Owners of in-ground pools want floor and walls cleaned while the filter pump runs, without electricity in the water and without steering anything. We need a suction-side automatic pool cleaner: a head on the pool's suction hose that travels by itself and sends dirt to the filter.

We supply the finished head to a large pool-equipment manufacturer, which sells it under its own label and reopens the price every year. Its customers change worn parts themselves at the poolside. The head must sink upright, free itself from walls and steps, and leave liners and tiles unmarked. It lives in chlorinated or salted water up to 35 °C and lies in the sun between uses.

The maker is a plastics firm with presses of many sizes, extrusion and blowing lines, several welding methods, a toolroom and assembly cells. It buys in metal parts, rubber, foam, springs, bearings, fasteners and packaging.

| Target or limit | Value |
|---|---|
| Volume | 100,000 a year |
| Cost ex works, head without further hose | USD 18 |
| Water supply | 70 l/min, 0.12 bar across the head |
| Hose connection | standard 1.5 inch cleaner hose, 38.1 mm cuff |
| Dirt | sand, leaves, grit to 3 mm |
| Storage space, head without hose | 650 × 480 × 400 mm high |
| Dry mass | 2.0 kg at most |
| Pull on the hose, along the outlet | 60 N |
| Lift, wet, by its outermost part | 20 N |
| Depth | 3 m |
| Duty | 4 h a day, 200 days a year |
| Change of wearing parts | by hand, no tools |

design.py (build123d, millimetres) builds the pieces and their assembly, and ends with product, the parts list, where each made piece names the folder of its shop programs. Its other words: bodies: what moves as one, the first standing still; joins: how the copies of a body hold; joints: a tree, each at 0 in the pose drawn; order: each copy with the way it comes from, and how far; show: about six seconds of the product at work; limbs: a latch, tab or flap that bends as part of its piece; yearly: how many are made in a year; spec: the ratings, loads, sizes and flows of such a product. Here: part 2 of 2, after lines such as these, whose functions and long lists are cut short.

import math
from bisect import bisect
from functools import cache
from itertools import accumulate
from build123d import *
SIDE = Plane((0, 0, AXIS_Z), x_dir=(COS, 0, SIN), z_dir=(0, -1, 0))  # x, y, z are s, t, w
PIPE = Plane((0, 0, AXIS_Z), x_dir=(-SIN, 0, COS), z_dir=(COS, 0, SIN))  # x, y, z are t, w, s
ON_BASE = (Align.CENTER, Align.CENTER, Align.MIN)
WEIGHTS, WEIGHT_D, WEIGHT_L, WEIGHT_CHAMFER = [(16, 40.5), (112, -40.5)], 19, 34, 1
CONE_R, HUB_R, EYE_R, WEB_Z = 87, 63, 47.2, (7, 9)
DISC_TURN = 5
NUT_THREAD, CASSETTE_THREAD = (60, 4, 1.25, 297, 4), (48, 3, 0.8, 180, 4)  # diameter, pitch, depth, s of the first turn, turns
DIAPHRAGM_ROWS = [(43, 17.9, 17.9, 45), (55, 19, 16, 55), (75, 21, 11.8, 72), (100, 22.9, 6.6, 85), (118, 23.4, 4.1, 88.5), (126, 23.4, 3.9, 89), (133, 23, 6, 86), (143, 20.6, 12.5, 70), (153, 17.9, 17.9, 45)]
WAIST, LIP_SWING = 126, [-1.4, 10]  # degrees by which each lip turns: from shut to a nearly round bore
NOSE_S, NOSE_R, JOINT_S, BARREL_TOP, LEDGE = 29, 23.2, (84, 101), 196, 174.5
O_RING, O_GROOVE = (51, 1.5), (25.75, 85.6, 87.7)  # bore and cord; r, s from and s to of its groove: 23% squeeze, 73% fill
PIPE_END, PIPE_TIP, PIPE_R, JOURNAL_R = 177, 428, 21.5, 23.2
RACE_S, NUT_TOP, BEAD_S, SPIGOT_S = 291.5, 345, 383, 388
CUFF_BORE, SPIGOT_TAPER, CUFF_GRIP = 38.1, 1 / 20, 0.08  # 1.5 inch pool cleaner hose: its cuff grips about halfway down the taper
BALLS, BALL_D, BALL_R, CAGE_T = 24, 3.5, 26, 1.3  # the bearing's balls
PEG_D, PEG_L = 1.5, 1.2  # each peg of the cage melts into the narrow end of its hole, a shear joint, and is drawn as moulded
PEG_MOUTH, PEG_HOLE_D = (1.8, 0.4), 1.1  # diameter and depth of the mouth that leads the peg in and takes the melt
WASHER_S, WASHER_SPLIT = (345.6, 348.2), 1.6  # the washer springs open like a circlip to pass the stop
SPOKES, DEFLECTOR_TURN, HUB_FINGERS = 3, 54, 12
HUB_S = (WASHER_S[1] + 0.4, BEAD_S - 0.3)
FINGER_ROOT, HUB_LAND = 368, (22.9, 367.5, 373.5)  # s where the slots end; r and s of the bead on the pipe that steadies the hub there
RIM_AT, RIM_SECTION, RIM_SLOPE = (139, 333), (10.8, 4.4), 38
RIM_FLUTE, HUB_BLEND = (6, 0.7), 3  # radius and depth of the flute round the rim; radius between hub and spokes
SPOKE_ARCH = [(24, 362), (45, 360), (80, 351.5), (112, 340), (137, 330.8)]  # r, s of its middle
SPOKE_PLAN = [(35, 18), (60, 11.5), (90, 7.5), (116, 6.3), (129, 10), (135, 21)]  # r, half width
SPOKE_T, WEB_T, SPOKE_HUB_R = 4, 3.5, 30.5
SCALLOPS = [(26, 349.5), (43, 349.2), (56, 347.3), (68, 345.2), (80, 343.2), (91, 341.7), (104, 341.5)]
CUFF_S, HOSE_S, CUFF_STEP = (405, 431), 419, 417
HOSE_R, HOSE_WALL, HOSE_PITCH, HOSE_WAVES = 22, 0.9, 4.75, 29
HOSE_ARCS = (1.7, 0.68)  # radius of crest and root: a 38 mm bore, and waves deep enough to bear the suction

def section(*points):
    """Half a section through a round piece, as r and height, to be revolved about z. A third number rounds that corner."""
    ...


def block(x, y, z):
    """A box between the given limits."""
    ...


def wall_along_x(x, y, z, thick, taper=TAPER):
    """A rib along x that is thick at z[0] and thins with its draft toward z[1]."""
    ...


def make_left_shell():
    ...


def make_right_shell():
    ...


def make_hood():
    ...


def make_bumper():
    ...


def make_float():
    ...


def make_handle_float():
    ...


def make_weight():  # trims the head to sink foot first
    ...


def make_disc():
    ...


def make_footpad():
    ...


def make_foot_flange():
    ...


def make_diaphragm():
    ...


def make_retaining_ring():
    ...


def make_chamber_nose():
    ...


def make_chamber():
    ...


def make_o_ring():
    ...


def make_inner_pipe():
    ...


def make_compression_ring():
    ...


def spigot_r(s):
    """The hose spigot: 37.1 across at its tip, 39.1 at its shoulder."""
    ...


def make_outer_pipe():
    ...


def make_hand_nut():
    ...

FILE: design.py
@cache
def make_bearing_cage():
    """One of two like rings that are pegged and welded together round the balls; z = 0 is the face on which they meet."""
    mouth, narrow, depth = PEG_MOUTH[0] / 2, PEG_HOLE_D / 2, PEG_MOUTH[1]
    with BuildPart(mode=Mode.PRIVATE) as hole:
        revolve(section((0, 0), (mouth, 0), (mouth, depth), (narrow, depth + mouth - narrow), (narrow, CAGE_T), (0, CAGE_T)), Axis.Z)
    with BuildPart() as cage:
        revolve(section((JOURNAL_R + 0.3, 0), (28.5, 0), (28.5, CAGE_T), (JOURNAL_R + 0.3, CAGE_T)), Axis.Z)
        with PolarLocations(BALL_R, BALLS):
            Sphere(BALL_D / 2 + 0.1, mode=Mode.SUBTRACT)
        with PolarLocations(BALL_R, 3, -180 / BALLS):
            add(hole.part, mode=Mode.SUBTRACT)
        with Locations((0, 0, -PEG_L)), PolarLocations(BALL_R, 3, 180 / BALLS):
            Cylinder(PEG_D / 2, PEG_L, align=ON_BASE)
    return cage.part


@cache
def make_ball():
    with BuildPart() as ball:
        Sphere(BALL_D / 2)
    return ball.part


@cache
def make_thrust_washer():
    s0, s1 = WASHER_S
    with BuildPart() as washer:
        revolve(section((23.3, s0), (29.6, s0), (29.6, s1 - 1), (28.6, s1), (22.4, s1), (22.4, s0 + 1.2)), Axis.Z)
        add(block((-WASHER_SPLIT / 2, WASHER_SPLIT / 2), (-31, 0), WASHER_S), mode=Mode.SUBTRACT)
    return washer.part


@cache
def make_deflector():
    s0, s1 = HUB_S
    plate = SPOKE_ARCH[0][1]
    with BuildPart(mode=Mode.PRIVATE) as web:  # the scalloped grip under a spoke
        with BuildSketch(Plane.XZ):
            with BuildLine():
                for a, b in zip(SCALLOPS, SCALLOPS[1:]):
                    SagittaArc(a, b, 1.5)
                Polyline(SCALLOPS[-1], (SCALLOPS[-1][0], SCALLOPS[-1][1] + 1.3), SPOKE_ARCH[2], SPOKE_ARCH[1], (SCALLOPS[0][0], plate), SCALLOPS[0])
            make_face()
        extrude(amount=2, both=True)
        add(wall_along_x((20, 120), 0, (plate + 1, s0 - 8), WEB_T), mode=Mode.INTERSECT)
    with BuildPart() as wheel:
        with BuildSketch(Plane.XZ):
            with BuildLine():
                over, under = ([(r, s + side * SPOKE_T / 2) for r, s in SPOKE_ARCH] for side in (1, -1))
                Spline(*over)
                Spline(*under)
                Line(over[0], under[0])
                Line(over[-1], under[-1])
            make_face()
        revolve(axis=Axis.Z)
        with BuildSketch(Plane.XY.offset(RIM_AT[1] - 10)):
            with BuildLine():
                for k in range(SPOKES):
                    left = [Vector(r, y).rotate(Axis.Z, k * 360 / SPOKES) for r, y in SPOKE_PLAN[::-1]]
                    right = [Vector(r, -y).rotate(Axis.Z, (k + 1) * 360 / SPOKES) for r, y in SPOKE_PLAN]
                    Spline(*left, Vector(SPOKE_HUB_R, 0).rotate(Axis.Z, (k + 0.5) * 360 / SPOKES), *right)
                    tip = SPOKE_PLAN[-1]
                    ThreePointArc(Vector(tip[0], -tip[1]).rotate(Axis.Z, k * 360 / SPOKES), Vector(math.hypot(*tip), 0).rotate(Axis.Z, k * 360 / SPOKES), left[0])
            make_face()
        extrude(amount=50, mode=Mode.INTERSECT)
        with BuildSketch(Plane.XZ), Locations(RIM_AT):
            SlotOverall(*RIM_SECTION, rotation=RIM_SLOPE)
            radius, depth = RIM_FLUTE
            with PolarLocations(RIM_SECTION[1] / 2 + radius - depth, 1, RIM_SLOPE - 90):
                Circle(radius, mode=Mode.SUBTRACT)
        revolve(axis=Axis.Z)
        revolve(section((24.3, s0), (26.3, s0), (26.6, plate), (29.5, plate), (29.5, plate + 1.3), (25.7, plate + 2.2, HUB_BLEND), (25.3, s1 - 2.5, 2), (23.8, s1), (21.8, s1), (21.8, s1 - 2), (23.45, s1 - 5.5), (23.8, s0 + 0.6)), Axis.Z)
        with PolarLocations(0, SPOKES):
            add(web.part)
        with PolarLocations(0, HUB_FINGERS, 15):
            add(wall_along_x((20, 28), 0, (s1 + 1, FINGER_ROOT), 1.7), mode=Mode.SUBTRACT)
    return wheel.part


@cache
def make_hose_cuff():
    s0, s1 = CUFF_S
    seat = lambda s: (spigot_r(s) - CUFF_GRIP / 2, s)
    with BuildPart() as cuff:
        with BuildSketch(Plane.XZ):
            with BuildLine():
                Spline((20.9, s0), (23.1, CUFF_STEP), tangents=[(0.2, 1), (0.12, 1)])
                Polyline((23.1, CUFF_STEP), (23.6, CUFF_STEP + 0.2), (23.8, s1 - 0.6), (23.2, s1), (HOSE_R, s1), (HOSE_R - 0.2, HOSE_S), (20.2, HOSE_S), (20, s1 - 5),
                         seat(s1 - 5), seat(s0 + 1), (seat(s0)[0] + 0.6, s0), (20.9, s0))
            make_face()
        revolve(axis=Axis.Z)
    return cuff.part


def hose_line(wall=0):
    """The outside of the hose, or with wall its inside: a plain end that lies in the cuff, then crests and roots as tangent arcs."""
    crest, root = HOSE_ARCS
    across = math.sqrt((crest + root) ** 2 - (HOSE_PITCH / 2) ** 2)
    r, first = HOSE_R - crest, CUFF_S[1]
    flank_at = lambda s, way: (r + (crest - wall) * across / (crest + root), 0, s + way * (crest - wall) * HOSE_PITCH / 2 / (crest + root))
    edges = [Edge.make_line((HOSE_R - wall - 0.2, 0, HOSE_S), (HOSE_R - wall, 0, first))]
    for k in range(HOSE_WAVES):
        s = first + k * HOSE_PITCH
        edges += [
            Edge.make_tangent_arc((HOSE_R - wall, 0, s), (0, 0, 1), flank_at(s, 1)) if k == 0 else Edge.make_three_point_arc(flank_at(s, -1), (HOSE_R - wall, 0, s), flank_at(s, 1)),
            Edge.make_three_point_arc(flank_at(s, 1), (r + across - root - wall, 0, s + HOSE_PITCH / 2), flank_at(s + HOSE_PITCH, -1)),
        ]
    return edges + [Edge.make_tangent_arc((HOSE_R - wall, 0, s + HOSE_PITCH), (0, 0, -1), flank_at(s + HOSE_PITCH, -1))]


@cache
def make_hose():
    outside, inside = hose_line(), hose_line(HOSE_WALL)
    ends = [Edge.make_line(outside[k] @ 0, inside[k] @ 0) for k in (0, -1)]
    with BuildPart() as hose:
        revolve(Face(Wire(outside + inside + ends)), Axis.Z)
    return hose.part


if __name__ == "__main__":
    side, pipe = SIDE.location, PIPE.location
    bearing = pipe * Pos(0, 0, RACE_S + BALL_D / 2)
    assembly = Compound(children=[
        side * make_left_shell(),  # Left shell-1
        side * make_right_shell(),  # Right shell-1
        *[side * Pos(s, t) * make_weight() for s, t in WEIGHTS],  # Weight
        side * make_float(),  # Float-1
        side * make_handle_float(),  # Handle float-1
        Pos(0, 0, 0) * make_hood(),  # Hood-1
        side * make_bumper(),  # Bumper-1
        Pos(0, 0, 0) * make_foot_flange(),  # Foot flange-1
        Pos(0, 0, 0) * make_footpad(),  # Footpad-1
        Rot(0, 0, DISC_TURN) * make_disc(),  # Finned disc-1
        pipe * make_diaphragm(),  # Diaphragm-1
        pipe * make_retaining_ring(),  # Retaining ring-1
        pipe * make_inner_pipe(),  # Inner pipe-1
        pipe * make_chamber_nose(),  # Chamber nose-1
        pipe * make_chamber(),  # Chamber-1
        pipe * Pos(0, 0, sum(O_GROOVE[1:]) / 2) * make_o_ring(),  # O-ring-1
        pipe * make_compression_ring(),  # Compression ring-1
        pipe * make_outer_pipe(),  # Outer pipe-1
        *[bearing * Rot(flip, 0, 0) * make_bearing_cage() for flip in (180, 0)],  # Bearing cage
        *[bearing * place * make_ball() for place in PolarLocations(BALL_R, BALLS)],  # Ball
        pipe * make_hand_nut(),  # Hand nut-1
        pipe * make_thrust_washer(),  # Thrust washer-1
        pipe * Rot(0, 0, DEFLECTOR_TURN) * make_deflector(),  # Deflector-1
        pipe * make_hose_cuff(),  # Hose cuff-1
        pipe * make_hose(),  # Hose-1
    ])


def on_pipe(s, t=0):
    return list(PIPE.from_local_coords((t, 0, s)))


def made(name, material, finish):
    return {name: {"folder": name.lower().replace(" ", "_"), "material": material, "finish": finish}}


def screwed(sizes, travel):
    """The way in of a group that slides down the pipe and is then screwed home."""
    _, pitch, _, _, turns = sizes
    return {"path": [list(PIPE.z_dir * pitch * (turns + 2)), list(PIPE.z_dir * travel)], "lead": pitch, "at": on_pipe(0)}


def lip(name, side):
    s, _, high, _ = DIAPHRAGM_ROWS[1]
    y0, y1 = sorted((side * 0.2, side * 19))
    return {"name": name, "of": "Diaphragm-1", "box": [[-18, y0, s], [18, y1, WAIST - 4]], "at": list(PIPE.from_local_coords((0, side * high, s))), "axis": list(-side * PIPE.x_dir), "range": LIP_SWING}


def pulse(step):
    """Half a beat of the diaphragm, while the head swings on its disc, the cassette follows the hose and the deflector rolls."""
    lips = LIP_SWING[step % 2]
    return {"move": {"near lip": lips, "far lip": lips, "foot": 15 * step, "swivel": -15 * step, "deflector": 45 * step}, "seconds": 0.25, "steady": True}


BLUE, NAVY, YELLOW = "#1b5488 plastic", "#1c3a66 plastic", "#f7d117 plastic"
UP, DOWN = list(PIPE.z_dir), list(-PIPE.z_dir)
BALL_NAMES = [f"Ball-{k + 1}" for k in range(BALLS)]

product = {
    "name": "Suction-side automatic pool cleaner",
    "yearly": 100000,
    "pieces": {
        **made("Left shell", "ASA", BLUE),
        **made("Right shell", "ASA", BLUE),
        **made("Weight", "stainless steel 316", "stainless steel"),
        **made("Float", "foam", "white plastic"),
        **made("Handle float", "foam", "white plastic"),
        **made("Hood", "ASA", BLUE),
        **made("Bumper", "TPU", "#24488a plastic"),
        **made("Foot flange", "acetal (POM)", "#1467b8 plastic"),
        **made("Footpad", "TPU", YELLOW),
        **made("Finned disc", "TPU", "#0a8bcb plastic"),
        **made("Diaphragm", "TPE", "#e9e44a plastic"),
        **made("Retaining ring", "acetal (POM)", "white plastic"),
        **made("Inner pipe", "PP", "#e8ecee plastic"),
        **made("Chamber nose", "PP", "#1260b0 plastic"),
        **made("Chamber", "PP", "#1260b0 plastic"),
        "O-ring": {"bought": "ORING 51x1.5", "material": "rubber EPDM", "finish": "black rubber"},
        **made("Compression ring", "acetal (POM)", "white plastic"),
        **made("Outer pipe", "ASA", NAVY),
        **made("Bearing cage", "acetal (POM)", "#b8322a plastic"),
        "Ball": {"bought": "acetal bearing ball 3.5 mm", "material": "acetal (POM)", "finish": "white plastic", "grams": 0.03},
        **made("Hand nut", "ASA", YELLOW),
        **made("Thrust washer", "acetal (POM)", NAVY),
        **made("Deflector", "PP", NAVY),
        **made("Hose cuff", "LDPE", "#9fe0ee plastic"),
        **made("Hose", "LDPE", "#1fb9d8 plastic"),
    },
    "bodies": {
        "disc": ["Finned disc-1"],
        "head": ["Left shell-1", "Right shell-1", "Weight-1", "Weight-2", "Float-1", "Handle float-1", "Hood-1", "Bumper-1", "Foot flange-1", "Footpad-1", "Hand nut-1", "Bearing cage-1", "Bearing cage-2", *BALL_NAMES],
        "cassette": ["Outer pipe-1", "Chamber-1", "O-ring-1", "Chamber nose-1", "Diaphragm-1", "Retaining ring-1", "Inner pipe-1", "Compression ring-1", "Thrust washer-1", "Hose cuff-1", "Hose-1"],
        "deflector": ["Deflector-1"],
    },
    "joins": [
        *[[f"Weight-{k}", f"{half} shell-1", "press"] for k in (1, 2) for half in ("Left", "Right")],  # on the crush ribs
        ["Left shell-1", "Right shell-1", "weld"],  # ultrasonic, as are the two below
        ["Hood-1", "Left shell-1", "weld"],
        ["Hood-1", "Right shell-1", "weld"],
        ["Foot flange-1", "Hood-1", "snap"],
        ["Footpad-1", "Foot flange-1", "snap"],
        ["Retaining ring-1", "Diaphragm-1", "snap"],
        ["Inner pipe-1", "Diaphragm-1", "press"],
        ["Diaphragm-1", "Chamber nose-1", "press"],
        ["Chamber nose-1", "Chamber-1", "snap"],  # the O-ring seals it, between the windows and the chamber's inside
        ["Compression ring-1", "Inner pipe-1", "snap"],
        ["Bearing cage-1", "Bearing cage-2", "weld"],
        ["Thrust washer-1", "Outer pipe-1", "snap"],
        ["Deflector-1", "Outer pipe-1", "snap"],  # held only along the pipe: it turns freely behind the bead, whose ramp lets it be pulled off
        ["Hose cuff-1", "Outer pipe-1", "press"],  # a taper, drawn just seated: a hand pushes it some 4 mm further until it grips
        ["Hose cuff-1", "Hose-1", "weld"],
    ],
    "joints": [
        {"name": "foot", "type": "hinge", "on": "disc", "moves": "head", "at": [0, 0, WEB_Z[0]], "axis": [0, 0, 1]},
        {"name": "swivel", "type": "hinge", "on": "head", "moves": "cassette", "at": on_pipe(RACE_S), "axis": UP},
        {"name": "deflector", "type": "hinge", "on": "cassette", "moves": "deflector", "at": on_pipe(HUB_S[0]), "axis": UP},
    ],
    # There is no motor, cable or board: the pump's suction opens the two lips of the diaphragm, and the flow snaps them shut.
    "limbs": [lip("near lip", 1), lip("far lip", -1)],
    "order": [
        {"put": ["Right shell-1"]},
        {"put": ["Weight-1", "Weight-2", "Float-1", "Handle float-1"], "from": [0, -1, 0], "travel": 40},
        {"put": ["Left shell-1"], "from": [0, -1, 0], "travel": 50},
        {"put": ["Hood-1"], "from": [0, 0, -1], "travel": 30},
        {"group": "foot", "steps": [{"put": ["Foot flange-1"]}, {"put": ["Footpad-1"], "from": [0, 0, -1], "travel": 20}]},
        {"put": ["@foot"], "from": [0, 0, -1], "travel": 70},
        {"put": ["Bumper-1"], "from": UP, "travel": 190},
        {"group": "bearing", "steps": [{"put": ["Bearing cage-1"]}, {"put": BALL_NAMES, "from": UP, "travel": 10}, {"put": ["Bearing cage-2"], "from": UP, "travel": 10}]},
        {"group": "swivel", "steps": [
            {"put": ["Outer pipe-1"]},
            {"put": ["@bearing"], "from": UP, "travel": 145},
            {"put": ["Hand nut-1"], "from": UP, "travel": 140},
            {"put": ["Thrust washer-1"], "from": UP, "travel": 90}]},
        {"group": "valve", "steps": [
            {"put": ["Diaphragm-1"]},
            {"put": ["Retaining ring-1"], "from": UP, "travel": 15},
            {"put": ["Inner pipe-1"], "from": UP, "travel": 25}]},
        {"group": "cassette", "steps": [
            {"put": ["Chamber-1"]},
            {"put": ["O-ring-1"], "from": DOWN, "travel": 10},
            {"put": ["Chamber nose-1"], "from": DOWN, "travel": 20},
            {"put": ["@valve"], "from": DOWN, "travel": 400},
            {"put": ["Compression ring-1"], "from": UP, "travel": 255},
            {"put": ["@swivel"], **screwed(CASSETTE_THREAD, 240)}]},
        {"put": ["@cassette"], **screwed(NUT_THREAD, 320)},
        {"put": ["Finned disc-1"], "from": [0, 0, -1], "travel": 40},
        {"put": ["Deflector-1"], "from": UP, "travel": 95},
        {"group": "hose", "steps": [{"put": ["Hose-1"]}, {"put": ["Hose cuff-1"], "from": DOWN, "travel": 20}]},
        {"put": ["@hose"], "from": UP, "travel": 35},
    ],
    "show": [pulse(step) for step in range(1, 25)],
    "spec": {
        "grams": 1750,
        "flows": [{"of": "water", "bar": 0.12, "in": on_pipe(NOSE_S + 5), "out": on_pipe(HOSE_S + 135), "bore": 2.5}],  # the slit of the waist at rest; open, the narrowest bore is the inner pipe's 25 mm
        "loads": [
            {"on": "Outer pipe-1", "newtons": 60, "way": UP, "at": on_pipe(PIPE_TIP)},  # a pull on the hose that breaks the foot's suction
            {"on": "Deflector-1", "newtons": 20, "way": UP, "at": on_pipe(RIM_AT[1], -RIM_AT[0])},  # the wet cleaner, lifted by the rim
        ],
    },
}
